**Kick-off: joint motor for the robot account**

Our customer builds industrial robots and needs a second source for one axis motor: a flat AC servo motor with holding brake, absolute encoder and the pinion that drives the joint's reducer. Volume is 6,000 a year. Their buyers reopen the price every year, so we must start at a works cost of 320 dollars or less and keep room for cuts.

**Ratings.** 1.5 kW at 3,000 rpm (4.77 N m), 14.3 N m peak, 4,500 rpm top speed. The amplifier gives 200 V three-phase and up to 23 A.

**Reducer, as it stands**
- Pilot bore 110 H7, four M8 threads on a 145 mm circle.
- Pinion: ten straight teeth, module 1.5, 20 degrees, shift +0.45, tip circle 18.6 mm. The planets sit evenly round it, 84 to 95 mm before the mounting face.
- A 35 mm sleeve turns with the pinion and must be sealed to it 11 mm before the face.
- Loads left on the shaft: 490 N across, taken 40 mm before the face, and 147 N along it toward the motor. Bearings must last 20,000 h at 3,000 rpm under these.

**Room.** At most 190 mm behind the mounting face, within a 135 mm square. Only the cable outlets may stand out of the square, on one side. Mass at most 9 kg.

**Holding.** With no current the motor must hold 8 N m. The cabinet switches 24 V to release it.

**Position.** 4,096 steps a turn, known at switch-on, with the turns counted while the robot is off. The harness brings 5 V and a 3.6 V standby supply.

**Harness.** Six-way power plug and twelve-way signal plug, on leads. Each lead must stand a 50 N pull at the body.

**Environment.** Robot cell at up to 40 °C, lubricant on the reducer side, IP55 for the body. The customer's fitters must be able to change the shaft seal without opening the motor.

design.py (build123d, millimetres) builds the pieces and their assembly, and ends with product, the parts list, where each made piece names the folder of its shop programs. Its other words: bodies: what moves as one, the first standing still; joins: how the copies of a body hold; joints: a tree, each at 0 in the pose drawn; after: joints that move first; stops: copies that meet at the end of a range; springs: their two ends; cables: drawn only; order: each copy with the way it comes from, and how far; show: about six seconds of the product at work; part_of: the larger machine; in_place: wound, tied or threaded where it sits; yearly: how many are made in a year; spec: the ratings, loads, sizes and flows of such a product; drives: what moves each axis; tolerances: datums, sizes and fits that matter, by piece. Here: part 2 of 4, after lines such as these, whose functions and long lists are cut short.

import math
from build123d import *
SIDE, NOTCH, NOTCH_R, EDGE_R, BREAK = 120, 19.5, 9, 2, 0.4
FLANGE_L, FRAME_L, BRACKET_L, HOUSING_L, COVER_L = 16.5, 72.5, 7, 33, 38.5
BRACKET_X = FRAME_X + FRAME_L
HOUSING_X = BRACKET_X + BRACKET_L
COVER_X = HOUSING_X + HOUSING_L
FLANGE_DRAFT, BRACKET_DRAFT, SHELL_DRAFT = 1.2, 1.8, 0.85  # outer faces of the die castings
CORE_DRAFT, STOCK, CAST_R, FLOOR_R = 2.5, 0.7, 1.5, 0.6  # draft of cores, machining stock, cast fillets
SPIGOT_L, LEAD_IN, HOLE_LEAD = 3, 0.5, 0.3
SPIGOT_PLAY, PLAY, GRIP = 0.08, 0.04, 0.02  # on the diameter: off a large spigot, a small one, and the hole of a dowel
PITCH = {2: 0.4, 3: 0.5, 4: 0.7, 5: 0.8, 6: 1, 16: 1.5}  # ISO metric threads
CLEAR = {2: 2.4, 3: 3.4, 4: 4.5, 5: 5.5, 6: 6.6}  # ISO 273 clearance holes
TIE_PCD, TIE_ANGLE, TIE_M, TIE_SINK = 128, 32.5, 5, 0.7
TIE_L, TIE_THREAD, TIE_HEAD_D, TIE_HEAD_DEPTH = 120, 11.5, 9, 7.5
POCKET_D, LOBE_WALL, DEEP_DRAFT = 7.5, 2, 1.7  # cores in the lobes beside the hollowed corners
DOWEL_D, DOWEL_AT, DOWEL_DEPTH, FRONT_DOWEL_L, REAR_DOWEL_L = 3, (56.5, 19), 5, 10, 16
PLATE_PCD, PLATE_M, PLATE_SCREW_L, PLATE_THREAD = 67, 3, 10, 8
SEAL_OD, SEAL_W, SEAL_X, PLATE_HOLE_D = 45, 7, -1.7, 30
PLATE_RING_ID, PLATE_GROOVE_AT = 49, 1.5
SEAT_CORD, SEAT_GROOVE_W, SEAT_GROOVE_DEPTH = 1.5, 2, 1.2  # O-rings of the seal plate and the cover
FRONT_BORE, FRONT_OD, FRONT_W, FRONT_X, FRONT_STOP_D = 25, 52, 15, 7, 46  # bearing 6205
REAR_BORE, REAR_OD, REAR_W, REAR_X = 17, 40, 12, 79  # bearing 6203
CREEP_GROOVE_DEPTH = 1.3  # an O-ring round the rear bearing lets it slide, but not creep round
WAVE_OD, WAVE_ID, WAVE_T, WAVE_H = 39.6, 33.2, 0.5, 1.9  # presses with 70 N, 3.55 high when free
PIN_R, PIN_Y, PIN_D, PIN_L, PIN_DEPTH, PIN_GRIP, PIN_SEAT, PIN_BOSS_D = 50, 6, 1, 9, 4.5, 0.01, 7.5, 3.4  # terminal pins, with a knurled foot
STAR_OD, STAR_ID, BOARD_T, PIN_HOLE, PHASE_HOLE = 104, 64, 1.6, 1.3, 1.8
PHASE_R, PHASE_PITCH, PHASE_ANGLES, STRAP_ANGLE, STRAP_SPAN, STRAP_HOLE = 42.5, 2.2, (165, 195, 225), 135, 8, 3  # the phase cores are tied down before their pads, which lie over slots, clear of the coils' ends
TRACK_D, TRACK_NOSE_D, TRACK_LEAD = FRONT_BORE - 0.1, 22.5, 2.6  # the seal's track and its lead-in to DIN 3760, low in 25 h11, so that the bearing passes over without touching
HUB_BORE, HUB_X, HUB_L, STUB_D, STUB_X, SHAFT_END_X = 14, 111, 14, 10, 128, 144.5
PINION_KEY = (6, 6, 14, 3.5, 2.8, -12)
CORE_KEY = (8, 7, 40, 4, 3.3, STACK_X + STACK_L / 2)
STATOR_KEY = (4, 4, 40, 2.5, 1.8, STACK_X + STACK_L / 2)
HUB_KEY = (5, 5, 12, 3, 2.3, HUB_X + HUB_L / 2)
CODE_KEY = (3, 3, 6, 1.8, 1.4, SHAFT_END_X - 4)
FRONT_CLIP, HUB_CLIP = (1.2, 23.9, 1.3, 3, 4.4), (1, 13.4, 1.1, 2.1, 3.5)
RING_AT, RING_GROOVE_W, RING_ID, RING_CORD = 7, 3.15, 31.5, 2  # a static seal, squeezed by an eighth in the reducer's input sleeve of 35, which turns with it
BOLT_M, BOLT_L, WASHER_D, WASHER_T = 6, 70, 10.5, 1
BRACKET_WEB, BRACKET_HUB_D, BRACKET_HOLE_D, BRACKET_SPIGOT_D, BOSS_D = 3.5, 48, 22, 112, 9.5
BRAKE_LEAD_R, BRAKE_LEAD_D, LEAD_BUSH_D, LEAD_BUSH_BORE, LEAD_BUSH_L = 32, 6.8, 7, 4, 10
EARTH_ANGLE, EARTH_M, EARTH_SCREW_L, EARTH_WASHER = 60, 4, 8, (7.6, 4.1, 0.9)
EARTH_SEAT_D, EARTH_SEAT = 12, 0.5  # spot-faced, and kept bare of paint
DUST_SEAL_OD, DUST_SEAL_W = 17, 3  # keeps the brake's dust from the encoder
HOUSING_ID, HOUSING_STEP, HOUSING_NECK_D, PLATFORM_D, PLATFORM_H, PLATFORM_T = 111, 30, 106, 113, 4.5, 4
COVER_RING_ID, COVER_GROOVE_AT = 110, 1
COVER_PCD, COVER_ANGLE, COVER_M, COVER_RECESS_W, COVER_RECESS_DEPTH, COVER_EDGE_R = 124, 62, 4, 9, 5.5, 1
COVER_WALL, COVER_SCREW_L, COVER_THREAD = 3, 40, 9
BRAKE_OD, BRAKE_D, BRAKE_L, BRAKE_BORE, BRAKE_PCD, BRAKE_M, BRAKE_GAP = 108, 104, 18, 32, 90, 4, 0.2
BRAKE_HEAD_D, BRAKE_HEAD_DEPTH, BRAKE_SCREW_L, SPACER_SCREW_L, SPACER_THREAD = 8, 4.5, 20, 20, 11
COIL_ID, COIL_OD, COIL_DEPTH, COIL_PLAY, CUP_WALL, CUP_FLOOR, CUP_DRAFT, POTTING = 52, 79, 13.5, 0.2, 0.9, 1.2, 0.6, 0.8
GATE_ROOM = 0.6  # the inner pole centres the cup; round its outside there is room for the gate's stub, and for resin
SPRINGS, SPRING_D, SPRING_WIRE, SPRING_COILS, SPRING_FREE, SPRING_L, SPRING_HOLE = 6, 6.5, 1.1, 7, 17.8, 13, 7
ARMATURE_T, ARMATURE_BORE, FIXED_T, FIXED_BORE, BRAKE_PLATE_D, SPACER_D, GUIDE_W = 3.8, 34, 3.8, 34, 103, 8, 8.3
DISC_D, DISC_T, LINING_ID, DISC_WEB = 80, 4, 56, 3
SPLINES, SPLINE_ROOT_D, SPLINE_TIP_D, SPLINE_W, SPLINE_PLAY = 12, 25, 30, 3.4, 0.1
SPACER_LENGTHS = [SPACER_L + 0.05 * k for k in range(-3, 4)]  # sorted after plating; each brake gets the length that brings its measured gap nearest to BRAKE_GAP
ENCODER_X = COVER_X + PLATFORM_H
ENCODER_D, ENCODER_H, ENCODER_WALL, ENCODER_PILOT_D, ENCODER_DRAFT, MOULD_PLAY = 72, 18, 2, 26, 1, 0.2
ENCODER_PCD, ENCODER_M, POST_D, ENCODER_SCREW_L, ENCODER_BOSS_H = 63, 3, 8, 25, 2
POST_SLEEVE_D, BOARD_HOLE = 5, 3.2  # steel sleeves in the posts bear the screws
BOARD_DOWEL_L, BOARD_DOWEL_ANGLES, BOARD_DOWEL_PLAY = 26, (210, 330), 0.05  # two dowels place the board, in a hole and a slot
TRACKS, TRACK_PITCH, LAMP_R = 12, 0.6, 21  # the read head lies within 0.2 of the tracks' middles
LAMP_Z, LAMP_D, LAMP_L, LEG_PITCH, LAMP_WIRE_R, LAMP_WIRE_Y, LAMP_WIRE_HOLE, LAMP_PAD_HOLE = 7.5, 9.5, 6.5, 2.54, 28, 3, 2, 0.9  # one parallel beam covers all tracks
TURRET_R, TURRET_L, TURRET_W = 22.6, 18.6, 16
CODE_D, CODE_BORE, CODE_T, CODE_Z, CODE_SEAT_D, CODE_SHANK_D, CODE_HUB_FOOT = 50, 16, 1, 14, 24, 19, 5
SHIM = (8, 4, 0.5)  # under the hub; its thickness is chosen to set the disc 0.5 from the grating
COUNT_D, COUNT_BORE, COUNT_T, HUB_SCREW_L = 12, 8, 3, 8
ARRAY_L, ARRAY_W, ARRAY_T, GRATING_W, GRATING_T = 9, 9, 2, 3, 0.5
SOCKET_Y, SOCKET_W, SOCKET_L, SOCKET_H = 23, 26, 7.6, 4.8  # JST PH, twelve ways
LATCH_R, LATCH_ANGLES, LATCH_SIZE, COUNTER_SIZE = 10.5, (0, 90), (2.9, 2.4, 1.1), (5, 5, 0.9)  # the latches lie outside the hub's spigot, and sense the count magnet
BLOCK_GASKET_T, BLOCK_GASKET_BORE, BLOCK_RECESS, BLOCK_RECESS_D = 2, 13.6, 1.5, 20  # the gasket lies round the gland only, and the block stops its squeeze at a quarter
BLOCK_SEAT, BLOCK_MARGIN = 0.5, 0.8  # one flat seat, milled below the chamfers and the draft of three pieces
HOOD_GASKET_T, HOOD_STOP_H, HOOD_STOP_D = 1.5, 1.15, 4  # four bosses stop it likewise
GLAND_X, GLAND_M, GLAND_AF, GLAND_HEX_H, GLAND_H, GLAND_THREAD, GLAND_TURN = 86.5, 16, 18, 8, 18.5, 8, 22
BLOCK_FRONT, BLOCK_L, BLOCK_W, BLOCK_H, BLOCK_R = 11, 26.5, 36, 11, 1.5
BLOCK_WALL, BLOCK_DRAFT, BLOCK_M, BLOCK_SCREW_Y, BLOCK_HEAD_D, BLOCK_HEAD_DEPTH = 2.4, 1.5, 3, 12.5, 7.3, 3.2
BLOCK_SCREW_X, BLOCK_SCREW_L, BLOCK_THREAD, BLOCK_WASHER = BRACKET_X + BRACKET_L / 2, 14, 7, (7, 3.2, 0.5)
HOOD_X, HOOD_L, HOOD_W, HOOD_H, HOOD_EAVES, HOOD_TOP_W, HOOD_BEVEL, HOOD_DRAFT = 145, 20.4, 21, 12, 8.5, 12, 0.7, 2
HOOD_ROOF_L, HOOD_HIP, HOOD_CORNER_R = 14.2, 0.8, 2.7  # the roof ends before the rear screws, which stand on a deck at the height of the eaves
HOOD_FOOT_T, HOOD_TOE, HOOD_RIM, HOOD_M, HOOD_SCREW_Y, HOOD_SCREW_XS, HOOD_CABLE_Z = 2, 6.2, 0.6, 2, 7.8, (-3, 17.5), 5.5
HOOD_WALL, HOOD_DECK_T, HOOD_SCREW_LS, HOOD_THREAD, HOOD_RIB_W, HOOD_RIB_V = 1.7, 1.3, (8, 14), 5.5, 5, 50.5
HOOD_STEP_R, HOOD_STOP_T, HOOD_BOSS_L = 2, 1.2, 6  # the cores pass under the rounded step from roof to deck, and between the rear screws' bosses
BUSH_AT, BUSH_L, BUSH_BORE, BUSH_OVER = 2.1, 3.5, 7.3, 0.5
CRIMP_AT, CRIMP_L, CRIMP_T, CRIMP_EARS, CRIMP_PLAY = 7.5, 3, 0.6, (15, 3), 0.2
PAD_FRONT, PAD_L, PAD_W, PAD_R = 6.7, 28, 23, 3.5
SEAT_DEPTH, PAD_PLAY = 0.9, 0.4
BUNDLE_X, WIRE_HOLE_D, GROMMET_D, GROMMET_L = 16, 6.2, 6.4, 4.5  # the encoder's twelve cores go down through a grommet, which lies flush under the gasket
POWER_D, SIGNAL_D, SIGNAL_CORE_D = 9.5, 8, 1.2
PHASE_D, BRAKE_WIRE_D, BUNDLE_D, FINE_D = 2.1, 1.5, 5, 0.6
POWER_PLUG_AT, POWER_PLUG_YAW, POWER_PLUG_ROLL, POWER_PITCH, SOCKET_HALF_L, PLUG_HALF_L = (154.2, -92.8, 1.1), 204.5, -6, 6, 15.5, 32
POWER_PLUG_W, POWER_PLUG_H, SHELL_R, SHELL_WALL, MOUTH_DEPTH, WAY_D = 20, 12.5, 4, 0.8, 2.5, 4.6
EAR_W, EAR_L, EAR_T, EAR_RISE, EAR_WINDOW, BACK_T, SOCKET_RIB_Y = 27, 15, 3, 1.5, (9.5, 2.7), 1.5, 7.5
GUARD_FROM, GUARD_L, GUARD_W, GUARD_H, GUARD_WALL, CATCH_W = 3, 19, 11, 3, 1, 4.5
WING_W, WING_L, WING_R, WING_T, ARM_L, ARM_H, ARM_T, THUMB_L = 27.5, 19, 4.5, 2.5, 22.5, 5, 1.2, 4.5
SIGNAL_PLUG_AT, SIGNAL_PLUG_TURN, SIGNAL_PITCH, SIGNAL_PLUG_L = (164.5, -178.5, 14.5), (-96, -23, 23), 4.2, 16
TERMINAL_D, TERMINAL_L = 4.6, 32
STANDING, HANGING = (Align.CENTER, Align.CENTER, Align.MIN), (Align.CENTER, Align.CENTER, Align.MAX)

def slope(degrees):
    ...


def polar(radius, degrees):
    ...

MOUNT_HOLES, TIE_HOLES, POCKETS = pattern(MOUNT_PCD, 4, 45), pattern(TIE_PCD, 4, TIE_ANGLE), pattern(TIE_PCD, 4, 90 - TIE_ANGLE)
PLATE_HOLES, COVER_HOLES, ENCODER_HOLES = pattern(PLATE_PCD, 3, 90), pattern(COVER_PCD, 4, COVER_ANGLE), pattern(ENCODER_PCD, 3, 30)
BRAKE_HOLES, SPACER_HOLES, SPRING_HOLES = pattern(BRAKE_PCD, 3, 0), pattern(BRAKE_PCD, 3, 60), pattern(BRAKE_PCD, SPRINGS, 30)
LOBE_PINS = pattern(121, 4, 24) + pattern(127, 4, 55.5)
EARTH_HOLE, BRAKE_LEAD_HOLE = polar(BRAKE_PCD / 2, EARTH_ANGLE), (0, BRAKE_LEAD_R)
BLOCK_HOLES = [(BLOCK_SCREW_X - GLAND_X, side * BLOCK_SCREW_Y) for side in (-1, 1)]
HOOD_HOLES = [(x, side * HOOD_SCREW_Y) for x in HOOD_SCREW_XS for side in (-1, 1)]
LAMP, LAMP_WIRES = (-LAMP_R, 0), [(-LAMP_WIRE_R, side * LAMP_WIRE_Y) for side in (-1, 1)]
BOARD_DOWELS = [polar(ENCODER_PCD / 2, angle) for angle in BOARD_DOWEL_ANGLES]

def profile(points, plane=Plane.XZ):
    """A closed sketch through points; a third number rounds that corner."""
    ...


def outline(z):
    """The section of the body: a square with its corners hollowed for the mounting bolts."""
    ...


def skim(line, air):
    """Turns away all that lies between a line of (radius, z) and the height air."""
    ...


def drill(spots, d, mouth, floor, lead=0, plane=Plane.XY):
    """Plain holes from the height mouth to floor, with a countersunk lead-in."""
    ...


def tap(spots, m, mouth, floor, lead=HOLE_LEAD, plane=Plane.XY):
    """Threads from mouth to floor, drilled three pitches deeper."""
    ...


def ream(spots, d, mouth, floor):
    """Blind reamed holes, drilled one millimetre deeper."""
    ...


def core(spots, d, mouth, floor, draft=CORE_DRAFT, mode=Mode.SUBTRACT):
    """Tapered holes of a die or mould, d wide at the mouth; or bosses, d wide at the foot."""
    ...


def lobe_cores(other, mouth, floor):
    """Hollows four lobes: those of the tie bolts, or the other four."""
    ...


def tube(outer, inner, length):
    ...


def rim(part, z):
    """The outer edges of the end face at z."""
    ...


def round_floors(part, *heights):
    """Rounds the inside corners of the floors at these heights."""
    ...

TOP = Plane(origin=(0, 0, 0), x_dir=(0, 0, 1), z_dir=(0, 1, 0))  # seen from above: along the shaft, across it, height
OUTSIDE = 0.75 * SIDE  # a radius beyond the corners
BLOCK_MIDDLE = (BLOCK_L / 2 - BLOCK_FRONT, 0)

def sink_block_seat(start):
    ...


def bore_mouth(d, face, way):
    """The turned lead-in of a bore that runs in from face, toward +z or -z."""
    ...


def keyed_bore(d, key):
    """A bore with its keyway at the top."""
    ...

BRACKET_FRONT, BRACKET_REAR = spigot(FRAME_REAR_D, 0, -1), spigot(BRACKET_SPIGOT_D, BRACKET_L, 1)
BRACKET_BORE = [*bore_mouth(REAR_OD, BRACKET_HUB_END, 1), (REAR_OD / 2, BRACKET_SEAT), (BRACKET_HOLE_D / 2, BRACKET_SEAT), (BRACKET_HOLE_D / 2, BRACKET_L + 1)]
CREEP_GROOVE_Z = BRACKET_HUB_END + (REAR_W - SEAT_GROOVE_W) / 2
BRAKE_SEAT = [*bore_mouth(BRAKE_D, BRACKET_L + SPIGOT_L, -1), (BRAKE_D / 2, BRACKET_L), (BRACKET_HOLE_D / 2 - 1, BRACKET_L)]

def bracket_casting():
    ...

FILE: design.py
def make_rear_bracket():
    with BuildPart() as part:
        add(bracket_casting())
        skim(BRACKET_FRONT, -20)
        skim([*BRACKET_BORE, (0, BRACKET_L + 1)], -20)
        skim(BRACKET_REAR, 20)
        skim(BRAKE_SEAT, 20)
        chamfer(rim(part, 0), BREAK)
        drill([(0, 0)], REAR_OD + 2 * CREEP_GROOVE_DEPTH, CREEP_GROOVE_Z, CREEP_GROOVE_Z + SEAT_GROOVE_W)
        drill([EARTH_HOLE], EARTH_SEAT_D, -SPIGOT_L, EARTH_SEAT)
        drill(TIE_HOLES, CLEAR[TIE_M], BRACKET_L, 0)
        drill([*BRAKE_HOLES, EARTH_HOLE], BRAKE_M, BRACKET_L, 0, HOLE_LEAD)
        drill([DOWEL_AT], DOWEL_D - GRIP, BRACKET_L, 0, HOLE_LEAD)
        sink_block_seat(BRACKET_X)
        tap([(BRACKET_L / 2, y) for _, y in BLOCK_HOLES], BLOCK_M, 0, -BLOCK_THREAD, plane=TOP.offset(SIDE / 2 - BLOCK_SEAT))
    return part.part


PLATFORM_Z, GROOVE_Z = HOUSING_L + PLATFORM_H, HOUSING_L + COVER_GROOVE_AT
HOUSING_MOUTH = [*bore_mouth(BRACKET_SPIGOT_D, 0, 1), (BRACKET_SPIGOT_D / 2, SPIGOT_L + LEAD_IN), (HOUSING_ID / 2 - 1, SPIGOT_L + LEAD_IN)]
PILOT_R, PLATFORM_R = (ENCODER_PILOT_D - MOULD_PLAY) / 2, (PLATFORM_D - SPIGOT_PLAY) / 2
HOUSING_BACK = [(STUB_D / 2, PLATFORM_Z + ENCODER_WALL), (PILOT_R - LEAD_IN, PLATFORM_Z + ENCODER_WALL), (PILOT_R, PLATFORM_Z + ENCODER_WALL - LEAD_IN), (PILOT_R, PLATFORM_Z),
                (PLATFORM_R - LEAD_IN, PLATFORM_Z), (PLATFORM_R, PLATFORM_Z - LEAD_IN), (PLATFORM_R, HOUSING_L), (OUTSIDE, HOUSING_L)]
SHAFT_HOLE_D, DUST_SEAL_Z = STUB_D + 1, PLATFORM_Z + ENCODER_WALL - LEAD_IN - DUST_SEAL_W
DUST_SEAL_SEAT = [*bore_mouth(DUST_SEAL_OD, PLATFORM_Z + ENCODER_WALL, -1), (DUST_SEAL_OD / 2, DUST_SEAL_Z), (SHAFT_HOLE_D / 2, DUST_SEAL_Z)]


def housing_casting():
    inner, neck, ceiling, platform, pilot = HOUSING_ID / 2, HOUSING_NECK_D / 2, PLATFORM_Z - PLATFORM_T, PLATFORM_D / 2 + STOCK, ENCODER_PILOT_D / 2 + STOCK
    top = PLATFORM_Z + ENCODER_WALL + STOCK
    with BuildPart() as part:
        extrude(outline(-STOCK), amount=HOUSING_L + 2 * STOCK, taper=SHELL_DRAFT)
        revolve(profile([(0, HOUSING_L), (platform + 0.1, HOUSING_L), (platform - 0.2, PLATFORM_Z + STOCK), (pilot + 0.1, PLATFORM_Z + STOCK), (pilot - 0.1, top), (0, top)]), Axis.Z)
        revolve(profile([(0, -STOCK), (inner, -STOCK), (inner - 1, HOUSING_STEP, 1), (neck, HOUSING_STEP), (neck - 0.3, ceiling, CAST_R),
                         (STUB_D / 2, ceiling), (STUB_D / 2 - 0.4, top), (0, top)]), Axis.Z, mode=Mode.SUBTRACT)
        round_floors(part, HOUSING_L + STOCK, PLATFORM_Z + STOCK)
        core([*ENCODER_HOLES, *BOARD_DOWELS], BOSS_D - 1, ceiling + 0.5, ceiling - ENCODER_BOSS_H, 2 * CORE_DRAFT, Mode.ADD)
        lobe_cores(True, -STOCK, HOUSING_L - COVER_THREAD - 5)
        lobe_cores(False, -STOCK, HOUSING_L - TIE_HEAD_DEPTH - 4)
        core(LOBE_PINS, 4.6, HOUSING_L + STOCK, HOUSING_L - COVER_THREAD - 2)
        core(COVER_HOLES, COVER_M - 1, HOUSING_L + STOCK, HOUSING_L - COVER_THREAD + 1, 3)
        core(TIE_HOLES, TIE_HEAD_D - 0.6, HOUSING_L + STOCK, HOUSING_L - TIE_HEAD_DEPTH + STOCK, 3.6)
    return part.part


def make_brake_housing():
    with BuildPart() as part:
        add(housing_casting())
        skim([(0, 0), (OUTSIDE, 0)], -10)
        skim(HOUSING_MOUTH, -10)
        skim([(0, PLATFORM_Z + ENCODER_WALL), *HOUSING_BACK[1:]], 50)
        with Locations((0, 0, GROOVE_Z)):
            add(tube(SIDE, PLATFORM_D - 2 * SEAT_GROOVE_DEPTH, SEAT_GROOVE_W), mode=Mode.SUBTRACT)
        chamfer(rim(part, 0), BREAK)
        drill([(0, 0)], SHAFT_HOLE_D, PLATFORM_Z + ENCODER_WALL, HOUSING_L)
        skim(DUST_SEAL_SEAT, 50)
        drill(TIE_HOLES, CLEAR[TIE_M], HOUSING_L, 0)
        drill(TIE_HOLES, TIE_HEAD_D, HOUSING_L, HOUSING_L - TIE_HEAD_DEPTH)
        tap(COVER_HOLES, COVER_M, HOUSING_L, HOUSING_L - COVER_THREAD)
        drill(ENCODER_HOLES, ENCODER_M, PLATFORM_Z, PLATFORM_Z - PLATFORM_T - ENCODER_BOSS_H, HOLE_LEAD)
        drill(BOARD_DOWELS, DOWEL_D - GRIP, PLATFORM_Z, PLATFORM_Z - PLATFORM_T - ENCODER_BOSS_H, HOLE_LEAD)
        ream([DOWEL_AT], DOWEL_D + GRIP, 0, DOWEL_DEPTH)
        sink_block_seat(HOUSING_X)
    return part.part


COVER_MOUTH = [(PLATFORM_D / 2 + LEAD_IN, 0), (PLATFORM_D / 2, 2 * LEAD_IN), (PLATFORM_D / 2, PLATFORM_H + LEAD_IN), (PLATFORM_D / 2 - 1.5, PLATFORM_H + LEAD_IN)]
HOOD_ON_COVER, COVER_SEAT = HOOD_X - COVER_X, COVER_L - COVER_RECESS_DEPTH


def cover_casting():
    inner, ceiling = (PLATFORM_D - 1) / 2, COVER_L - COVER_WALL
    with BuildPart() as part:
        extrude(outline(-STOCK), amount=COVER_L + STOCK, taper=SHELL_DRAFT)
        fillet(rim(part, COVER_L), COVER_EDGE_R)
        revolve(profile([(0, -STOCK), (inner, -STOCK), (inner - 1.1, ceiling, 1), (0, ceiling)]), Axis.Z, mode=Mode.SUBTRACT)
        with BuildSketch(Plane.XY.offset(COVER_SEAT)):  # recesses for the screw heads, open to the sides
            with PolarLocations(0, 4):
                with Locations((COVER_HOLES[0][0], COVER_HOLES[0][1] + COVER_RECESS_W / 2)):
                    SlotOverall(2 * COVER_RECESS_W - 0.6, COVER_RECESS_W - 0.6, rotation=90)
        extrude(amount=COVER_RECESS_DEPTH, taper=-4, mode=Mode.SUBTRACT)
        rib_end = HOOD_ON_COVER + HOOD_SCREW_XS[0] - HOOD_RIB_W / 2 - 1
        with BuildSketch(Plane.XY.offset(rib_end)):  # two ribs keep the hood's screw holes blind
            with Locations(*[(side * HOOD_SCREW_Y, HOOD_RIB_V) for side in (-1, 1)]):
                RectangleRounded(HOOD_RIB_W, inner - HOOD_RIB_V + 1.5, 1.5, align=(Align.CENTER, Align.MIN))
        extrude(amount=ceiling + 0.5 - rib_end, taper=-DEEP_DRAFT)
        lobe_cores(True, -STOCK, COVER_SEAT - COVER_WALL)
        lobe_cores(False, -STOCK, COVER_SEAT - 1)
        core(COVER_HOLES, CLEAR[COVER_M] + 2, -STOCK, COVER_SEAT, DEEP_DRAFT)
    return part.part


def hood_seat():
    return Pos(HOOD_ON_COVER - PAD_FRONT - PAD_PLAY, 0) * RectangleRounded(PAD_L + 8, PAD_W + 2 * PAD_PLAY, PAD_R + PAD_PLAY, align=(Align.MIN, Align.CENTER), mode=Mode.PRIVATE)


def make_encoder_cover():
    seat = TOP.offset(SIDE / 2 - SEAT_DEPTH)
    with BuildPart() as part:
        add(cover_casting())
        skim([(0, 0), (OUTSIDE, 0)], -10)
        skim(COVER_MOUTH, -10)
        chamfer(rim(part, 0), BREAK)
        with BuildSketch(seat):
            add(hood_seat())
        extrude(amount=SEAT_DEPTH + 1, mode=Mode.SUBTRACT)
        drill([(HOOD_ON_COVER + BUNDLE_X, 0)], WIRE_HOLE_D, 0, -7, HOLE_LEAD, seat)
        tap([(HOOD_ON_COVER + x, y) for x, y in HOOD_HOLES], HOOD_M, 0, -HOOD_THREAD, plane=seat)
    return part.part


# ---------------------------------------------------------------- brake

BRAKE_R, BRAKE_STEP = (BRAKE_D - SPIGOT_PLAY) / 2, SPIGOT_L + LEAD_IN
BRAKE_LINE = [(BRAKE_R - LEAD_IN, 0), (BRAKE_R, LEAD_IN), (BRAKE_R, BRAKE_STEP), (BRAKE_OD / 2 - LEAD_IN, BRAKE_STEP), (BRAKE_OD / 2, BRAKE_STEP + LEAD_IN),
              (BRAKE_OD / 2, BRAKE_L - LEAD_IN), (BRAKE_OD / 2 - LEAD_IN, BRAKE_L)]
SPRING_FLOOR = BRAKE_L + BRAKE_GAP - SPRING_L


def make_brake_body():
    with BuildPart() as part:
        revolve(profile([(BRAKE_BORE / 2, 0), *BRAKE_LINE, (BRAKE_BORE / 2, BRAKE_L)]), Axis.Z)
        with Locations((0, 0, BRAKE_L - COIL_DEPTH)):
            add(tube(COIL_OD, COIL_ID, COIL_DEPTH), mode=Mode.SUBTRACT)
        chamfer([e for e in part.edges().group_by(Axis.Z)[-1] if round(2 * e.radius) in (COIL_ID, COIL_OD)], HOLE_LEAD)
        drill([BRAKE_LEAD_HOLE], BRAKE_LEAD_D, BRAKE_L, 0)
        drill(SPRING_HOLES, SPRING_HOLE, BRAKE_L, SPRING_FLOOR, HOLE_LEAD)
        drill(BRAKE_HOLES, CLEAR[BRAKE_M], BRAKE_L, 0)
        drill(BRAKE_HOLES, BRAKE_HEAD_D, BRAKE_L, BRAKE_L - BRAKE_HEAD_DEPTH)
        tap(SPACER_HOLES, BRAKE_M, BRAKE_L, BRAKE_L - SPACER_THREAD)
    return part.part


CUP_H = COIL_DEPTH - COIL_PLAY
CUP_LEAN = CUP_H * slope(CUP_DRAFT)
CUP_FROM, CUP_TO, CUP_FOOT = (COIL_ID + COIL_PLAY) / 2, COIL_OD / 2 - GATE_ROOM, CUP_WALL + 2 * CUP_LEAN


def make_coil_cup():
    """Insulates the brake's coil from the walls and the floor of its pocket; resin covers the open side."""
    with BuildPart() as part:
        revolve(profile([(CUP_FROM, 0), (CUP_TO, 0), (CUP_TO - CUP_LEAN, CUP_H), (CUP_TO - CUP_LEAN - CUP_WALL, CUP_H), (CUP_TO - CUP_FOOT, CUP_FLOOR, 0.3),
                         (CUP_FROM + CUP_FOOT, CUP_FLOOR, 0.3), (CUP_FROM + CUP_LEAN + CUP_WALL, CUP_H), (CUP_FROM + CUP_LEAN, CUP_H)]), Axis.Z)
        drill([BRAKE_LEAD_HOLE], LEAD_BUSH_BORE, 0, CUP_FLOOR)
    return part.part


def make_brake_coil():
    with BuildPart() as part:
        add(tube(2 * (CUP_TO - CUP_FOOT), 2 * (CUP_FROM + CUP_FOOT), CUP_H - CUP_FLOOR - POTTING))
        fillet(part.edges().filter_by(GeomType.CIRCLE), 0.4)
    return part.part


def make_brake_spring():
    return tube(SPRING_D, SPRING_D - 2 * SPRING_WIRE, SPRING_L)


def brake_plate(bore, notches, thickness):
    """A ring with notches for the spacers, and for the driver that reaches the brake's screws."""
    with BuildPart() as part:
        with BuildSketch() as flat:
            Circle(BRAKE_PLATE_D / 2)
            with PolarLocations(BRAKE_PCD / 2 + GUIDE_W, notches):
                SlotOverall(3 * GUIDE_W, GUIDE_W, mode=Mode.SUBTRACT)
            fillet([v for v in flat.vertices() if abs(math.hypot(v.X, v.Y) - BRAKE_PLATE_D / 2) < 1e-3], 2)
            Circle(bore / 2, mode=Mode.SUBTRACT)
        extrude(amount=thickness)
    return part.part


def make_armature():
    return brake_plate(ARMATURE_BORE, 6, ARMATURE_T)


def make_fixed_plate():
    with BuildPart() as part:
        add(brake_plate(FIXED_BORE, 3, FIXED_T))
        drill(SPACER_HOLES, CLEAR[BRAKE_M], 0, FIXED_T)
    return part.part


def make_brake_spacer(length=SPACER_LENGTHS[3]):
    """Made in all of SPACER_LENGTHS; the middle one suits a brake of nominal sizes."""
    with BuildPart() as part:
        add(tube(SPACER_D, CLEAR[BRAKE_M], length))
        chamfer(rim(part, 0) + rim(part, length), HOLE_LEAD)
    return part.part


def spline(play, z=0):
    with BuildSketch(Plane.XY.offset(z)) as sketch:
        with PolarLocations(SPLINE_ROOT_D / 2, SPLINES):
            Rectangle(SPLINE_TIP_D - SPLINE_ROOT_D + 2 * play, SPLINE_W + 2 * play)
        Circle(SPLINE_ROOT_D / 2 + play)
        fillet(sketch.vertices(), 0.5)
    return sketch.sketch


def make_brake_hub():
    with BuildPart() as part:
        extrude(spline(0), amount=HUB_L)
        extrude(keyed_bore(HUB_BORE, HUB_KEY), amount=HUB_L, mode=Mode.SUBTRACT)
        drill([(0, 0)], HUB_BORE, 0, HUB_L, LEAD_IN)
    return part.part


def make_friction_disc(stock=0):
    """Slides on the hub's teeth; its origin is in its middle plane. It is moulded with stock on both faces."""
    half = [(0, DISC_WEB / 2), (LINING_ID / 2 - 1, DISC_WEB / 2), (LINING_ID / 2 + 2 * stock, DISC_T / 2 + stock), (DISC_D / 2 - 0.1, DISC_T / 2 + stock)]
    with BuildPart() as part:
        revolve(profile([*half, (DISC_D / 2, 0), *[(r, -z) for r, z in half[::-1]]]), Axis.Z)
        extrude(spline(SPLINE_PLAY), amount=DISC_T, both=True, mode=Mode.SUBTRACT)
    return part.part


# ---------------------------------------------------------------- encoder


def make_encoder_base():
    """A cup that keeps dust and light out, with three posts round the board's sleeves and a turret for the lamp."""
    r, lean = ENCODER_D / 2, ENCODER_H * slope(ENCODER_DRAFT)
    with BuildPart() as part:
        revolve(profile([(ENCODER_PILOT_D / 2, 0), (r, 0), (r - lean, ENCODER_H), (r - ENCODER_WALL, ENCODER_H), (r - ENCODER_WALL - lean, ENCODER_WALL, 0.8),
                         (ENCODER_PILOT_D / 2, ENCODER_WALL)]), Axis.Z)
        core(ENCODER_HOLES, POST_D + 0.4, 0, ENCODER_H, ENCODER_DRAFT, Mode.ADD)
        core(ENCODER_HOLES, POST_SLEEVE_D + 0.6, 0, ENCODER_H, ENCODER_DRAFT * 0.6)
        for wall, height, mode in ((0, LAMP_Z + ENCODER_WALL, Mode.ADD), (ENCODER_WALL, LAMP_Z, Mode.SUBTRACT)):
            with BuildSketch():
                with Locations((-TURRET_R, 0)):
                    RectangleRounded(TURRET_L - 2 * wall, TURRET_W - 2 * wall, 3 - wall)
            extrude(amount=height, taper=ENCODER_DRAFT, mode=mode)
        round_floors(part, LAMP_Z)
        drill(BOARD_DOWELS, DOWEL_D + MOULD_PLAY, 0, ENCODER_WALL + 0.5, HOLE_LEAD)
        drill([LAMP], LAMP_D + MOULD_PLAY, LAMP_Z, LAMP_Z + ENCODER_WALL)
        drill(LAMP_WIRES, LAMP_WIRE_HOLE, LAMP_Z, LAMP_Z + ENCODER_WALL)
    return part.part


STUB_TOP, CODE_HUB_TOP = SHAFT_END_X + SHIM[2] - ENCODER_X, CODE_Z + COUNT_T
CODE_SPIGOT_R, KEY_SLOT_TOP, KEY_SLOT_END = (CODE_BORE - PLAY) / 2, STUB_D / 2 + CODE_KEY[4], CODE_KEY[5] + CODE_KEY[2] / 2 + 0.5 - ENCODER_X
CODE_HUB_BELOW = [(CODE_SHANK_D / 2 - HOLE_LEAD, CODE_HUB_FOOT), (CODE_SHANK_D / 2, CODE_HUB_FOOT + HOLE_LEAD), (CODE_SHANK_D / 2, CODE_Z - 1.5), (CODE_SEAT_D / 2, CODE_Z - 1.5)]
CODE_HUB_ABOVE = [(CODE_SPIGOT_R - HOLE_LEAD, CODE_HUB_TOP), (CODE_SPIGOT_R, CODE_HUB_TOP - HOLE_LEAD), (CODE_SPIGOT_R, CODE_Z), (CODE_SEAT_D / 2, CODE_Z)]
CODE_HUB_SOCKET = [*bore_mouth(STUB_D, CODE_HUB_FOOT, 1), (STUB_D / 2, STUB_TOP), (CLEAR[ENCODER_M] / 2, STUB_TOP)]
CODE_HUB_POCKET = [*bore_mouth(COUNT_D + 0.1, CODE_HUB_TOP, -1), (COUNT_D / 2 + 0.05, CODE_Z), (CLEAR[ENCODER_M] / 2, CODE_Z)]


def key_slot():
    """The hub's blind keyway, with the round end that a mill leaves."""
    return Pos(0, KEY_SLOT_TOP / 2) * SlotCenterToCenter(KEY_SLOT_TOP, CODE_KEY[0] + GRIP, rotation=90, mode=Mode.PRIVATE)


def make_encoder_hub():
    """Keyed in line with the rotor, and the disc is glued on with its index over the slot: so the code's zero lies at a pole."""
    with BuildPart() as part:
        revolve(profile([*CODE_HUB_BELOW, *CODE_HUB_ABOVE[::-1], *CODE_HUB_POCKET, *CODE_HUB_SOCKET[::-1]]), Axis.Z)
        with BuildSketch():
            add(key_slot())
        extrude(amount=KEY_SLOT_END, mode=Mode.SUBTRACT)
    return part.part


def make_code_disc():
    with BuildPart() as part:
        add(tube(CODE_D, CODE_BORE, CODE_T))
        chamfer(part.edges().filter_by(GeomType.CIRCLE), 0.15)
    return part.part


def make_count_magnet():
    with BuildPart() as part:
        add(tube(COUNT_D, COUNT_BORE, COUNT_T))
        chamfer(part.edges().filter_by(GeomType.CIRCLE), 0.2)
    return part.part


BOARD_DOWEL_HOLE, BOARD_DOWEL_SLOT = DOWEL_D + BOARD_DOWEL_PLAY, DOWEL_D + 1


def make_encoder_board():
    with BuildPart() as part:
        Cylinder(ENCODER_D / 2, BOARD_T, align=STANDING)
        drill(ENCODER_HOLES, BOARD_HOLE, 0, BOARD_T)
        drill(LAMP_WIRES, LAMP_PAD_HOLE, 0, BOARD_T)
        drill(BOARD_DOWELS[:1], BOARD_DOWEL_HOLE, 0, BOARD_T)
        with BuildSketch():
            with Locations(BOARD_DOWELS[1]):
                SlotOverall(BOARD_DOWEL_SLOT, BOARD_DOWEL_HOLE)
        extrude(amount=BOARD_T, mode=Mode.SUBTRACT)
    return part.part


def make_encoder_lamp():
    with BuildPart() as part:
        revolve(profile([(0, 0), (LAMP_D / 2 + 0.5, 0), (LAMP_D / 2 + 0.5, 1), (LAMP_D / 2, 1), (LAMP_D / 2, LAMP_L, 2.5), (0, LAMP_L)]), Axis.Z)
        with Locations((0, -LEG_PITCH / 2), (0, LEG_PITCH / 2)):
            Box(0.5, 0.5, 4, align=HANGING)
    return part.part


def make_photodiode_array():
    """The cells of A and B, each with its inverse, are interleaved in one field, so their phase doesn't depend on where the head lies."""
    with BuildPart() as part:
        Box(ARRAY_L, ARRAY_W, ARRAY_T, align=HANGING)
    return part.part


def make_turn_latch():
    """Two of them, a quarter turn apart, tell each turn and its direction."""
    with BuildPart() as part:
        Box(*LATCH_SIZE, align=HANGING)
    return part.part


def make_turn_counter():
    with BuildPart() as part:
        Box(*COUNTER_SIZE, align=STANDING)
    return part.part


def make_grating():
    """A window for each track; the array's maker aligns it to the cells and bonds it on."""
    with BuildPart() as part:
        Box((TRACKS + 1) * TRACK_PITCH, GRATING_W, GRATING_T, align=HANGING)
    return part.part


def make_board_socket():
    with BuildPart() as part:
        Box(SOCKET_W, SOCKET_L, SOCKET_H, align=(Align.CENTER, Align.MIN, Align.MIN))
        with Locations((0, 2, SOCKET_H / 2)):
            Box(SOCKET_W - 1.2, SOCKET_L, SOCKET_H - 1.2, align=(Align.CENTER, Align.MIN, Align.CENTER), mode=Mode.SUBTRACT)
    return part.part


def make_board_plug():
    with BuildPart() as part:
        with Locations((0, 2, SOCKET_H / 2)):
            Box(SOCKET_W - 1.2, SOCKET_L - 2, SOCKET_H - 1.2, align=(Align.CENTER, Align.MIN, Align.CENTER))
        with Locations((0, SOCKET_L, SOCKET_H / 2)):
            Box(SOCKET_W, 2, SOCKET_H - 0.4, align=(Align.CENTER, Align.MIN, Align.CENTER))
    return part.part


# ---------------------------------------------------------------- outlets; x runs along the motor and z upward

# The floors of the hollows outside the gasket: one in each front corner, and one across the rear
BLOCK_CORNER_HOLLOW = [(-9.2, 6.5, 0.8), (-4.5, 11.2, 7), (1, 11.2, 1), (1, 15.8, 1), (-9.2, 15.8, 1)]
BLOCK_REAR_HALF = [(13.5, 15.8, 0.8), (11.2, 15.8, 0.8), (11.2, 11.1, 3), (7.9, 7.8, 0.8), (11.2, 4.5, 7)]


def outlet_moulding():
    roof = BLOCK_H - BLOCK_WALL
    with BuildPart() as part:
        with BuildSketch():
            with Locations(BLOCK_MIDDLE):
                RectangleRounded(BLOCK_L, BLOCK_W, BLOCK_R)
        extrude(amount=BLOCK_H, taper=BLOCK_DRAFT)
        fillet(rim(part, BLOCK_H), 0.8)
        core([(0, 0)], BLOCK_RECESS_D, 0, BLOCK_RECESS, BLOCK_DRAFT)
        corner, rear = ([(x, -y, r) for x, y, r in line[::-1]] for line in (BLOCK_CORNER_HOLLOW, BLOCK_REAR_HALF))
        for hollow in (BLOCK_CORNER_HOLLOW, corner, BLOCK_REAR_HALF + rear):
            extrude(profile(hollow, Plane.XY.offset(roof)), amount=-roof, taper=-BLOCK_DRAFT, mode=Mode.SUBTRACT)
        round_floors(part, roof)
        core([(0, 0)], GLAND_M - PITCH[GLAND_M] - 0.1, 0, BLOCK_H, 1)
        core(BLOCK_HOLES, CLEAR[BLOCK_M] + 0.3, 0, BLOCK_H, 1)
        core(BLOCK_HOLES, BLOCK_HEAD_D + 0.1, BLOCK_H, BLOCK_H - BLOCK_HEAD_DEPTH, 1)
    return part.part


def make_outlet_block():
    with BuildPart() as part:
        add(outlet_moulding())
        drill([(0, 0)], GLAND_M, BLOCK_H, 0, HOLE_LEAD)
    return part.part


def make_outlet_gasket():
    return tube(BLOCK_RECESS_D - 2 * MOULD_PLAY, BLOCK_GASKET_BORE, BLOCK_GASKET_T)


def hood_section(wall, plane=Plane.YZ, wider=0):
    """The gable of the hood, or of the room inside it."""
    half = [(HOOD_W / 2 - wall, 0), (HOOD_W / 2 - wall - HOOD_EAVES * slope(HOOD_DRAFT), HOOD_EAVES - wall / 2), (HOOD_TOP_W / 2 - wall / 3, HOOD_H - wall)]
    return profile([*[(y + wider, z) for y, z in half], *[(-y - wider, z) for y, z in half[::-1]]], plane)


def hood_length(start, ridge_end, end, deck, *blend):
    """Cuts a gabled bar to length, with draft on both ends; behind ridge_end the roof drops to the height deck, and a blend rounds the foot of that step."""
    lean = slope(HOOD_DRAFT)
    side = [(start, 0), (end, 0), (end - deck * lean, deck), (ridge_end + HOOD_HIP, deck, *blend), (ridge_end, HOOD_H), (start + HOOD_H * lean, HOOD_H)]
    extrude(profile(side), amount=HOOD_W, both=True, mode=Mode.INTERSECT)


def hood_room():
    """Chambers for the bush and for the crimp ring's ears, and a low, narrow way behind them between the screws."""
    rib_from, rib_to, stop = BUSH_AT + BUSH_L + CRIMP_PLAY, CRIMP_AT - CRIMP_PLAY, CRIMP_AT + CRIMP_L + CRIMP_PLAY
    with BuildPart() as part:
        extrude(hood_section(HOOD_WALL), amount=HOOD_L)
        hood_length(HOOD_WALL, HOOD_ROOF_L - HOOD_WALL, HOOD_L - HOOD_WALL, HOOD_EAVES - HOOD_DECK_T, HOOD_STEP_R)
        with BuildSketch():
            with Locations(*[(HOOD_L, side * HOOD_W / 2) for side in (-1, 1)]):
                RectangleRounded(2 * HOOD_BOSS_L, HOOD_W - SIGNAL_D - 1, 1)
            with Locations(*[(stop + HOOD_STOP_T / 2, side * HOOD_W / 2) for side in (-1, 1)]):
                Rectangle(HOOD_STOP_T, HOOD_W - SIGNAL_D - 1)  # ribs behind the ring
            with Locations(*[((rib_from + rib_to) / 2, side * HOOD_W / 2) for side in (-1, 1)]):
                Rectangle(rib_to - rib_from, HOOD_W - SIGNAL_D - 0.4)  # ribs between bush and ring
        extrude(amount=HOOD_H, taper=-1, mode=Mode.SUBTRACT)
    return part.part

def hood_arch():
    with BuildPart() as part:
        half, r = SIGNAL_D / 2 + 0.2, SIGNAL_D / 2 + 0.1
        with BuildSketch(Plane.YZ.offset(-HOOD_TOE - 1)):
            with BuildLine():
                Polyline((-r, HOOD_CABLE_Z), (-half - 0.1, 0), (half + 0.1, 0), (r, HOOD_CABLE_Z))
                ThreePointArc((r, HOOD_CABLE_Z), (0, HOOD_CABLE_Z + r - 0.15), (-r, HOOD_CABLE_Z))
            make_face()
        extrude(amount=HOOD_TOE + 1 + HOOD_WALL + 1)
    return part.part


def make_encoder_hood():
    with BuildPart() as part:
        extrude(hood_section(0), amount=HOOD_L)
        hood_length(0, HOOD_ROOF_L, HOOD_L, HOOD_EAVES)
        fillet([e for e in part.faces().sort_by(Axis.X)[-1].edges() if abs(e.center().Y) > HOOD_SCREW_Y], HOOD_CORNER_R)
        chamfer([e for e in part.faces().sort_by(Axis.X)[0].edges() if e.center().Z > HOOD_EAVES], HOOD_BEVEL)
        with BuildSketch():  # foot
            with Locations((-HOOD_TOE, 0)):
                RectangleRounded(HOOD_TOE + HOOD_L + HOOD_RIM, HOOD_W + 2 * HOOD_RIM, HOOD_CORNER_R + HOOD_RIM, align=(Align.MIN, Align.CENTER))
        extrude(amount=HOOD_FOOT_T, taper=HOOD_DRAFT)
        add(hood_room(), mode=Mode.SUBTRACT)
        add(hood_arch(), mode=Mode.SUBTRACT)
        core(HOOD_HOLES, HOOD_STOP_D, 0, -HOOD_STOP_H, HOOD_DRAFT, Mode.ADD)
        core(HOOD_HOLES, CLEAR[HOOD_M] + 0.1, -HOOD_STOP_H, HOOD_EAVES, 0.6)
    return part.part


def make_cable_bush():
    """Fills the hood's chamber and squeezes the jacket, which runs along z."""
    with BuildPart() as part:
        extrude(hood_section(HOOD_WALL, Plane.XY, BUSH_OVER), amount=BUSH_L)
        drill([(0, HOOD_CABLE_Z)], BUSH_BORE, 0, BUSH_L)
    return part.part


def make_hood_gasket():
    with BuildPart() as part:
        with BuildSketch():
            with Locations((-PAD_FRONT, 0)):
                RectangleRounded(PAD_L, PAD_W, PAD_R, align=(Align.MIN, Align.CENTER))
            with Locations((BUNDLE_X, 0)):
                Circle(BUNDLE_D / 2, mode=Mode.SUBTRACT)
        extrude(amount=HOOD_GASKET_T)
        drill(HOOD_HOLES, HOOD_STOP_D + MOULD_PLAY, 0, HOOD_GASKET_T)
    return part.part


# ---------------------------------------------------------------- bought parts


def make_cable_gland():
    r = GLAND_AF / 2
    with BuildPart() as part:
        with BuildSketch(Plane.XY.offset(1)):
            RegularPolygon(r, 6, major_radius=False)
        extrude(amount=GLAND_HEX_H - 1)
        revolve(profile([(0, 0), (r, 0), (r, 1), (1.2 * r, 2), (1.2 * r, GLAND_HEX_H - 1.2), (r, GLAND_HEX_H), (0, GLAND_HEX_H)]), Axis.Z, mode=Mode.INTERSECT)
        revolve(profile([(0, -GLAND_THREAD), (GLAND_M / 2 - 0.8, -GLAND_THREAD), (GLAND_M / 2, 0.8 - GLAND_THREAD), (GLAND_M / 2, 0), (r - 0.1, 0),
                         (r - 0.3, GLAND_H, 3), (0, GLAND_H)]), Axis.Z)
        drill([(0, 0)], POWER_D + 0.1, GLAND_H, -GLAND_THREAD, LEAD_IN)
    return part.part


def socket_screw(m, length):
    """ISO 4762."""
    head, key = {3: (5.5, 2.5), 4: (7, 3), 5: (8.5, 4), 6: (10, 5)}[m]
    with BuildPart() as part:
        revolve(profile([(0, -length), (0.38 * m, -length), (m / 2, 0.12 * m - length), (m / 2, 0), (head / 2, 0), (head / 2, 0.9 * m), (head / 2 - 0.1 * m, m), (0, m)]), Axis.Z)
        with BuildSketch(Plane.XY.offset(m)):
            RegularPolygon(key / 2, 6, major_radius=False)
        extrude(amount=-0.55 * m, mode=Mode.SUBTRACT)
    return part.part


def pan_screw(m, length):
    """ISO 7045, with a cross recess."""
    head, high = {2: (4, 1.6), 3: (5.6, 2.4), 4: (8, 3.1)}[m]
    with BuildPart() as part:
        revolve(profile([(0, -length), (0.38 * m, -length), (m / 2, 0.12 * m - length), (m / 2, 0), (head / 2, 0), (head / 2, high, 0.55 * high), (0, high)]), Axis.Z)
        with BuildSketch(Plane.XY.offset(high)):
            Rectangle(0.55 * head, 0.14 * head)
            Rectangle(0.14 * head, 0.55 * head)
        extrude(amount=-0.6 * high, mode=Mode.SUBTRACT)
    return part.part


def make_spacer_screw():
    """ISO 7380 M4."""
    with BuildPart() as part:
        revolve(profile([(0, -SPACER_SCREW_L), (1.5, -SPACER_SCREW_L), (2, 0.5 - SPACER_SCREW_L), (2, 0), (3.8, 0), (3.8, 0.35), (3.2, 1.6, 2), (1.6, 2.2), (0, 2.2)]), Axis.Z)
        with BuildSketch(Plane.XY.offset(2.2)):
            RegularPolygon(1.25, 6, major_radius=False)
        extrude(amount=-1.3, mode=Mode.SUBTRACT)
    return part.part


def dowel(length):
    with BuildPart() as part:
        Cylinder(DOWEL_D / 2, length, align=STANDING)
        chamfer(part.edges().filter_by(GeomType.CIRCLE), 0.3)
    return part.part


def parallel_key(key):
    with BuildPart() as part:
        with BuildSketch():
            SlotOverall(key[2], key[0])
        extrude(amount=key[1])
        chamfer(rim(part, 0) + rim(part, key[1]), 0.3)
    return part.part


def circlip(clip):
    thickness, groove, _, width, lug = clip
    with BuildPart() as part:
        with BuildSketch():
            with Locations((0, 0.2 * width)):
                Circle(groove / 2 + 0.8 * width)
            Rectangle(2.7 * lug, groove, align=(Align.CENTER, Align.MAX))
            Circle(groove / 2 + lug, mode=Mode.INTERSECT)
            Circle(groove / 2, mode=Mode.SUBTRACT)
            Rectangle(0.9 * lug, groove, align=(Align.CENTER, Align.MAX), mode=Mode.SUBTRACT)
            with Locations(*[polar(groove / 2 + lug / 2, side * math.degrees(1.8 * lug / (groove + lug)) - 90) for side in (-1, 1)]):
                Circle(0.22 * lug, mode=Mode.SUBTRACT)
        extrude(amount=thickness)
    return part.part


def bearing_ring(bore, outside, width, outer):
    """One ring of a sealed ball bearing; the seals, and the row of balls as one ring, go with the outer one."""
    pitch, ball = (bore + outside) / 4, 0.15 * (outside - bore)
    with BuildPart() as part:
        add(tube(outside, 2 * pitch + 1.2 * ball, width) if outer else tube(2 * pitch - 1.2 * ball, bore, width))
        chamfer([e for e in part.edges().filter_by(GeomType.CIRCLE) if abs(2 * e.radius - (outside if outer else bore)) < 1e-3], 0.3)
        if outer:
            with Locations((0, 0, 0.4), (0, 0, width - 1)):
                add(tube(2 * pitch + 1.2 * ball, 2 * pitch - 1.2 * ball + 0.4, 0.6))
        with Locations((0, 0, width / 2)):
            Torus(pitch, ball if outer else ball + 0.02, mode=Mode.ADD if outer else Mode.SUBTRACT)
    return part.part


def lip_seal(shaft, outside, width):
    """Air side on z = 0, the main lip toward the oil or dust."""
    r, room = shaft / 2, (outside - shaft) / 2
    case = [(0.93, 0), (1, 0.1), (1, 0.9), (0.93, 1), (0.76, 1), (0.72, 0.95), (0.72, 0.28)]
    lips = [(0.3, 0.28), (0.25, 0.42), (0.36, 0.6), (0.4, 0.76), (0.3, 0.95), (0.23, 0.95), (0, 0.76), (0, 0.7), (0.2, 0.28), (0.2, 0.18), (0, 0.1), (0, 0.04), (0.22, 0)]
    with BuildPart() as part:
        revolve(profile([*[(r + a * room, b * width) for a, b in case], *[(r + a * width, b * width) for a, b in lips]]), Axis.Z)
    return part.part


def make_shaft_seal():
    return lip_seal(TRACK_D, SEAL_OD, SEAL_W)


def make_dust_seal():
    return lip_seal(STUB_D - GRIP, DUST_SEAL_OD, DUST_SEAL_W)


def o_ring(bore, cord):
    with BuildPart() as part:
        Torus((bore + cord) / 2, cord / 2)
    return part.part


def make_wave_washer():
    wave = (WAVE_H + 0.2 - WAVE_T) / 2
    edges = [Edge.make_spline([(*polar(d / 2, a), wave + wave * math.cos(math.radians(3 * a))) for a in range(0, 360, 10)], periodic=True) for d in (WAVE_ID, WAVE_OD)]
    with BuildPart() as part:
        extrude(Face.make_surface_from_curves(*edges), amount=WAVE_T, dir=(0, 0, 1))
    return part.part


LUG_T, LUG_REACH, LUG_BARREL = 1.6, 14, 4.2


def make_earth_lug():
    with BuildPart() as part:
        with BuildSketch():
            Circle(4)
            Rectangle(LUG_REACH / 2 + 1, LUG_BARREL - 0.4, align=(Align.MIN, Align.CENTER))
            Circle(2.15, mode=Mode.SUBTRACT)
        extrude(amount=LUG_T)
        with BuildSketch(Plane.YZ.offset(LUG_REACH / 2)):
            with Locations((0, LUG_BARREL / 2 + 0.05)):
                Circle(LUG_BARREL / 2)
        extrude(amount=LUG_REACH / 2)
        drill([(0, LUG_BARREL / 2 + 0.05)], 2.6, LUG_REACH, LUG_REACH / 2 + 1.5, plane=Plane.YZ)
    return part.part


POWER_WAYS = [(column * POWER_PITCH, POWER_PLUG_H / 2 + row * POWER_PITCH / 2) for row in (1, -1) for column in (-1, 0, 1)]
SIGNAL_WAYS = [(column * SIGNAL_PITCH, row * SIGNAL_PITCH) for row in (-1.5, -0.5, 0.5, 1.5) for column in (-1, 0, 1)]
WAY_DEPTH = 6  # to the crimp of a contact


def plug_section(x, width=POWER_PLUG_W, inset=0, radius=SHELL_R):
    """The rounded section of the power connector's shell."""
    with BuildSketch(Plane.YZ.offset(x)) as sketch:
        with Locations((0, POWER_PLUG_H / 2)):
            RectangleRounded(width - 2 * inset, POWER_PLUG_H - 2 * inset, radius - inset)
    return sketch.sketch


def make_power_socket():
    """The half on the motor's lead, with its back plate, its panel ears and the guard over its latch; the cores enter at x = 0."""
    top, lengthwise = POWER_PLUG_H + EAR_RISE, (Align.MIN, Align.CENTER, Align.MIN)
    with BuildPart() as part:
        extrude(plug_section(0), amount=SOCKET_HALF_L)
        Box(BACK_T, POWER_PLUG_W, top, align=lengthwise)
        with BuildSketch(Plane.XY.offset(top)):  # two ears, each a strap round a window
            Rectangle(EAR_L, EAR_W, align=(Align.MIN, Align.CENTER))
            with Locations((BACK_T, 0)):
                Rectangle(EAR_WINDOW[0], POWER_PLUG_W + 2 * EAR_WINDOW[1], align=(Align.MIN, Align.CENTER), mode=Mode.SUBTRACT)
                Rectangle(SOCKET_HALF_L, POWER_PLUG_W - 1, align=(Align.MIN, Align.CENTER), mode=Mode.SUBTRACT)
        extrude(amount=-EAR_T)
        for side in (-1, 1):
            with Locations((BACK_T + EAR_WINDOW[0], side * (POWER_PLUG_W / 2 - 0.5), POWER_PLUG_H / 2)):  # posts under the ears
                Box(EAR_L - BACK_T - EAR_WINDOW[0], 2, POWER_PLUG_H / 2, align=lengthwise)
            with Locations((BACK_T, side * SOCKET_RIB_Y, POWER_PLUG_H - 1)):  # ribs beside the guard
                Box(SOCKET_HALF_L - 2 * BACK_T, 1.6, EAR_RISE + 0.5, align=lengthwise)
        with Locations((GUARD_FROM, 0, POWER_PLUG_H)):
            Box(GUARD_L, GUARD_W, GUARD_H, align=lengthwise)
            fillet(part.edges().filter_by(Axis.X).group_by(Axis.Z)[-1], 0.6)
            Box(GUARD_L, GUARD_W - 2 * GUARD_WALL, GUARD_H - GUARD_WALL, align=lengthwise, mode=Mode.SUBTRACT)
        with Locations((GUARD_FROM + GUARD_WALL, 0, POWER_PLUG_H)):  # the slot that frees the latch
            Box(1.2, GUARD_W - 2 * GUARD_WALL, GUARD_H, align=lengthwise, mode=Mode.SUBTRACT)
        drill(POWER_WAYS, WAY_D, 0, WAY_DEPTH, plane=Plane.YZ)
    return part.part


def make_power_plug():
    """The harness's half, latched on the other: one rounded shell, whose top and bottom spread into wings over the two side latches."""
    inner, tip, catch = POWER_PLUG_W / 2 + 1, WING_W / 2, GUARD_FROM + GUARD_L - SOCKET_HALF_L
    arm = [(WING_R - 1, inner + ARM_T), (ARM_L - THUMB_L, inner + ARM_T), (ARM_L - THUMB_L + 1, tip, 0.5), (ARM_L - 1, tip, 1), (ARM_L + 2, inner, 0.3), (WING_R - 1, inner)]
    with BuildPart() as part:
        extrude(plug_section(0, WING_W, radius=WING_R), amount=WING_L)
        with BuildSketch():
            RectangleRounded(WING_L, WING_W + 0.4, WING_R, align=(Align.MIN, Align.CENTER))
        extrude(amount=POWER_PLUG_H, mode=Mode.INTERSECT)
        with Locations((WING_R, 0, POWER_PLUG_H / 2)):
            Box(WING_L, 2 * WING_W, POWER_PLUG_H - 2 * WING_T, align=(Align.MIN, Align.CENTER, Align.CENTER), mode=Mode.SUBTRACT)
        extrude(plug_section(0), amount=PLUG_HALF_L)
        for side in (-1, 1):  # latch arms, each with a thumb piece
            extrude(profile([(x, side * y, *r) for x, y, *r in arm], Plane.XY.offset(POWER_PLUG_H / 2)), amount=ARM_H / 2, both=True)
        extrude(profile([(catch - 3, POWER_PLUG_H - 0.5), (catch + 3, POWER_PLUG_H - 0.5), (catch + 3, POWER_PLUG_H + 0.4), (catch + 1.5, POWER_PLUG_H + 1.6), (catch - 3, POWER_PLUG_H + 1.6)]),
                amount=CATCH_W / 2, both=True)  # the catch under the guard
        extrude(plug_section(PLUG_HALF_L, inset=SHELL_WALL), amount=-MOUTH_DEPTH, mode=Mode.SUBTRACT)
        drill(POWER_WAYS, WAY_D, PLUG_HALF_L - MOUTH_DEPTH, PLUG_HALF_L - WAY_DEPTH, plane=Plane.YZ)
    return part.part


def make_encoder_plug():
    """Twelve ways, each in a tower of its own; the cores enter at x = 0."""
    with BuildPart() as part:
        Box(SIGNAL_PLUG_L, 3 * SIGNAL_PITCH + 2, 4 * SIGNAL_PITCH + 2, align=(Align.MIN, Align.CENTER, Align.CENTER))
        fillet(part.edges().filter_by(Axis.X), 0.8)
        with Locations(*[(SIGNAL_PLUG_L / 2, 0, side * (2 * SIGNAL_PITCH + 1)) for side in (-1, 1)]):
            Box(SIGNAL_PLUG_L - 3, 2 * SIGNAL_PITCH + 2, 0.8, mode=Mode.SUBTRACT)
        with Locations(*[(SIGNAL_PLUG_L / 2, side * (1.5 * SIGNAL_PITCH + 1), 0) for side in (-1, 1)]):
            Box(SIGNAL_PLUG_L - 3, 0.8, 4 * SIGNAL_PITCH - 2, mode=Mode.SUBTRACT)
        with BuildSketch(Plane.YZ.offset(SIGNAL_PLUG_L)):
            with Locations(*SIGNAL_WAYS):
                RectangleRounded(SIGNAL_PITCH - 0.4, SIGNAL_PITCH - 0.4, 0.8)
                Circle(1.1, mode=Mode.SUBTRACT)
        extrude(amount=9)
        drill(SIGNAL_WAYS, 3, 0, WAY_DEPTH, plane=Plane.YZ)
    return part.part


def make_battery_terminal():
    """A bullet contact in its clear sleeve; the wire enters at z = 0."""
    r = TERMINAL_D / 2
    with BuildPart() as part:
        revolve(profile([(0.8, 0), (r - 0.6, 0), (r, 3), (r, 12), (r - 0.3, 13), (r - 0.3, TERMINAL_L), (r - 0.8, TERMINAL_L), (r - 1.3, TERMINAL_L - 1), (0, TERMINAL_L - 1), (0, WAY_DEPTH), (0.8, WAY_DEPTH)]), Axis.Z)
    return part.part


def cable_tie():
    """Drawn round both leads, which run along z; the head is at +x."""
    length, width = POWER_D + SIGNAL_D + 0.5, POWER_D
    with BuildPart() as part:
        with BuildSketch():
            SlotOverall(length + 2, width + 2)
            SlotOverall(length, width, mode=Mode.SUBTRACT)
        extrude(amount=1.25, both=True)
        with Locations((length / 2 + 2.3, 1.5, 0)):
            Box(4.4, 5, 4.7)
        with Locations((length / 2 + 5.5, 1.5, 0)):
            Box(2.5, 1, 2.5)  # the cut tail
    return part.part


def make_cable_tie():
    return cable_tie()


def make_black_cable_tie():
    return cable_tie()


def make_phase_tie():
    """Through the star board and round the three phase cores, which run along z; y = 0 is the board's underside."""
    high = BOARD_T + PHASE_D
    with BuildPart() as part:
        with BuildSketch():
            with Locations((0, high / 2)):
                RectangleRounded(STRAP_SPAN + 0.9, high + 1.8, 1.1)
                RectangleRounded(STRAP_SPAN - 0.9, high, 0.2, mode=Mode.SUBTRACT)
        extrude(amount=1.25, both=True)
        with Locations((-STRAP_SPAN / 2, BOARD_T + 0.2, 0)):
            Box(4.4, 3.5, 4.7, align=(Align.MAX, Align.MIN, Align.CENTER))
    return part.part


def make_terminal_pin():
    with BuildPart() as part:
        Cylinder(PIN_D / 2, PIN_L, align=STANDING)
        chamfer(part.edges().filter_by(GeomType.CIRCLE), 0.2)
    return part.part


def make_tie_bolt():
    return socket_screw(TIE_M, TIE_L)


def make_cover_screw():
    return socket_screw(COVER_M, COVER_SCREW_L)


def make_brake_screw():
    return socket_screw(BRAKE_M, BRAKE_SCREW_L)


def make_pinion_bolt():
    return socket_screw(BOLT_M, BOLT_L)


def make_hub_screw():
    return socket_screw(ENCODER_M, HUB_SCREW_L)


def make_plate_screw():
    return pan_screw(PLATE_M, PLATE_SCREW_L)


def make_encoder_screw():
    return pan_screw(ENCODER_M, ENCODER_SCREW_L)


def make_outlet_screw():
    return pan_screw(BLOCK_M, BLOCK_SCREW_L)


def make_short_hood_screw():
    return pan_screw(HOOD_M, HOOD_SCREW_LS[0])


def make_long_hood_screw():
    return pan_screw(HOOD_M, HOOD_SCREW_LS[1])


def make_earth_screw():
    return pan_screw(EARTH_M, EARTH_SCREW_L)


def make_earth_washer():
    return tube(*EARTH_WASHER)


def make_encoder_shim():
    return tube(*SHIM)


def make_post_sleeve():
    return tube(POST_SLEEVE_D, BOARD_HOLE, ENCODER_H)


def make_outlet_washer():
    return tube(*BLOCK_WASHER)


def make_crimp_ring():
    """Pinched on the jacket; its two ears lie between the hood's ribs and screw bosses, and take pull, push and twist."""
    with BuildPart() as part:
        with BuildSketch():
            for wall, mode in ((0, Mode.ADD), (CRIMP_T, Mode.SUBTRACT)):
                Circle(SIGNAL_D / 2 + CRIMP_T - wall, mode=mode)
                RectangleRounded(CRIMP_EARS[0] - 2 * wall, CRIMP_EARS[1] - 2 * wall, 1.2 - wall, mode=mode)
        extrude(amount=CRIMP_L)
    return part.part


def make_pinion_washer():
    return tube(WASHER_D, BOLT_M + 0.4, WASHER_T)


def make_front_dowel():
    return dowel(FRONT_DOWEL_L)


def make_rear_dowel():
    return dowel(REAR_DOWEL_L)


def make_board_dowel():
    return dowel(BOARD_DOWEL_L)


def make_pinion_key():
    return parallel_key(PINION_KEY)


def make_rotor_key():
    return parallel_key(CORE_KEY)


def make_stator_key():
    return parallel_key(STATOR_KEY)


def make_hub_key():
    return parallel_key(HUB_KEY)


def make_encoder_key():
    return parallel_key(CODE_KEY)


def make_front_circlip():
    return circlip(FRONT_CLIP)


def make_hub_circlip():
    return circlip(HUB_CLIP)


def make_front_bearing_outer_ring():
    return bearing_ring(FRONT_BORE, FRONT_OD, FRONT_W, True)


def make_front_bearing_inner_ring():
    return bearing_ring(FRONT_BORE, FRONT_OD, FRONT_W, False)


def make_rear_bearing_outer_ring():
    return bearing_ring(REAR_BORE, REAR_OD, REAR_W, True)


def make_rear_bearing_inner_ring():
    return bearing_ring(REAR_BORE, REAR_OD, REAR_W, False)


def make_collar_ring():
    return o_ring(RING_ID, RING_CORD)


def make_plate_ring():
    return o_ring(PLATE_RING_ID, SEAT_CORD)


def make_creep_ring():
    return o_ring(REAR_OD, SEAT_CORD)


def make_cover_ring():
    return o_ring(COVER_RING_ID, SEAT_CORD)
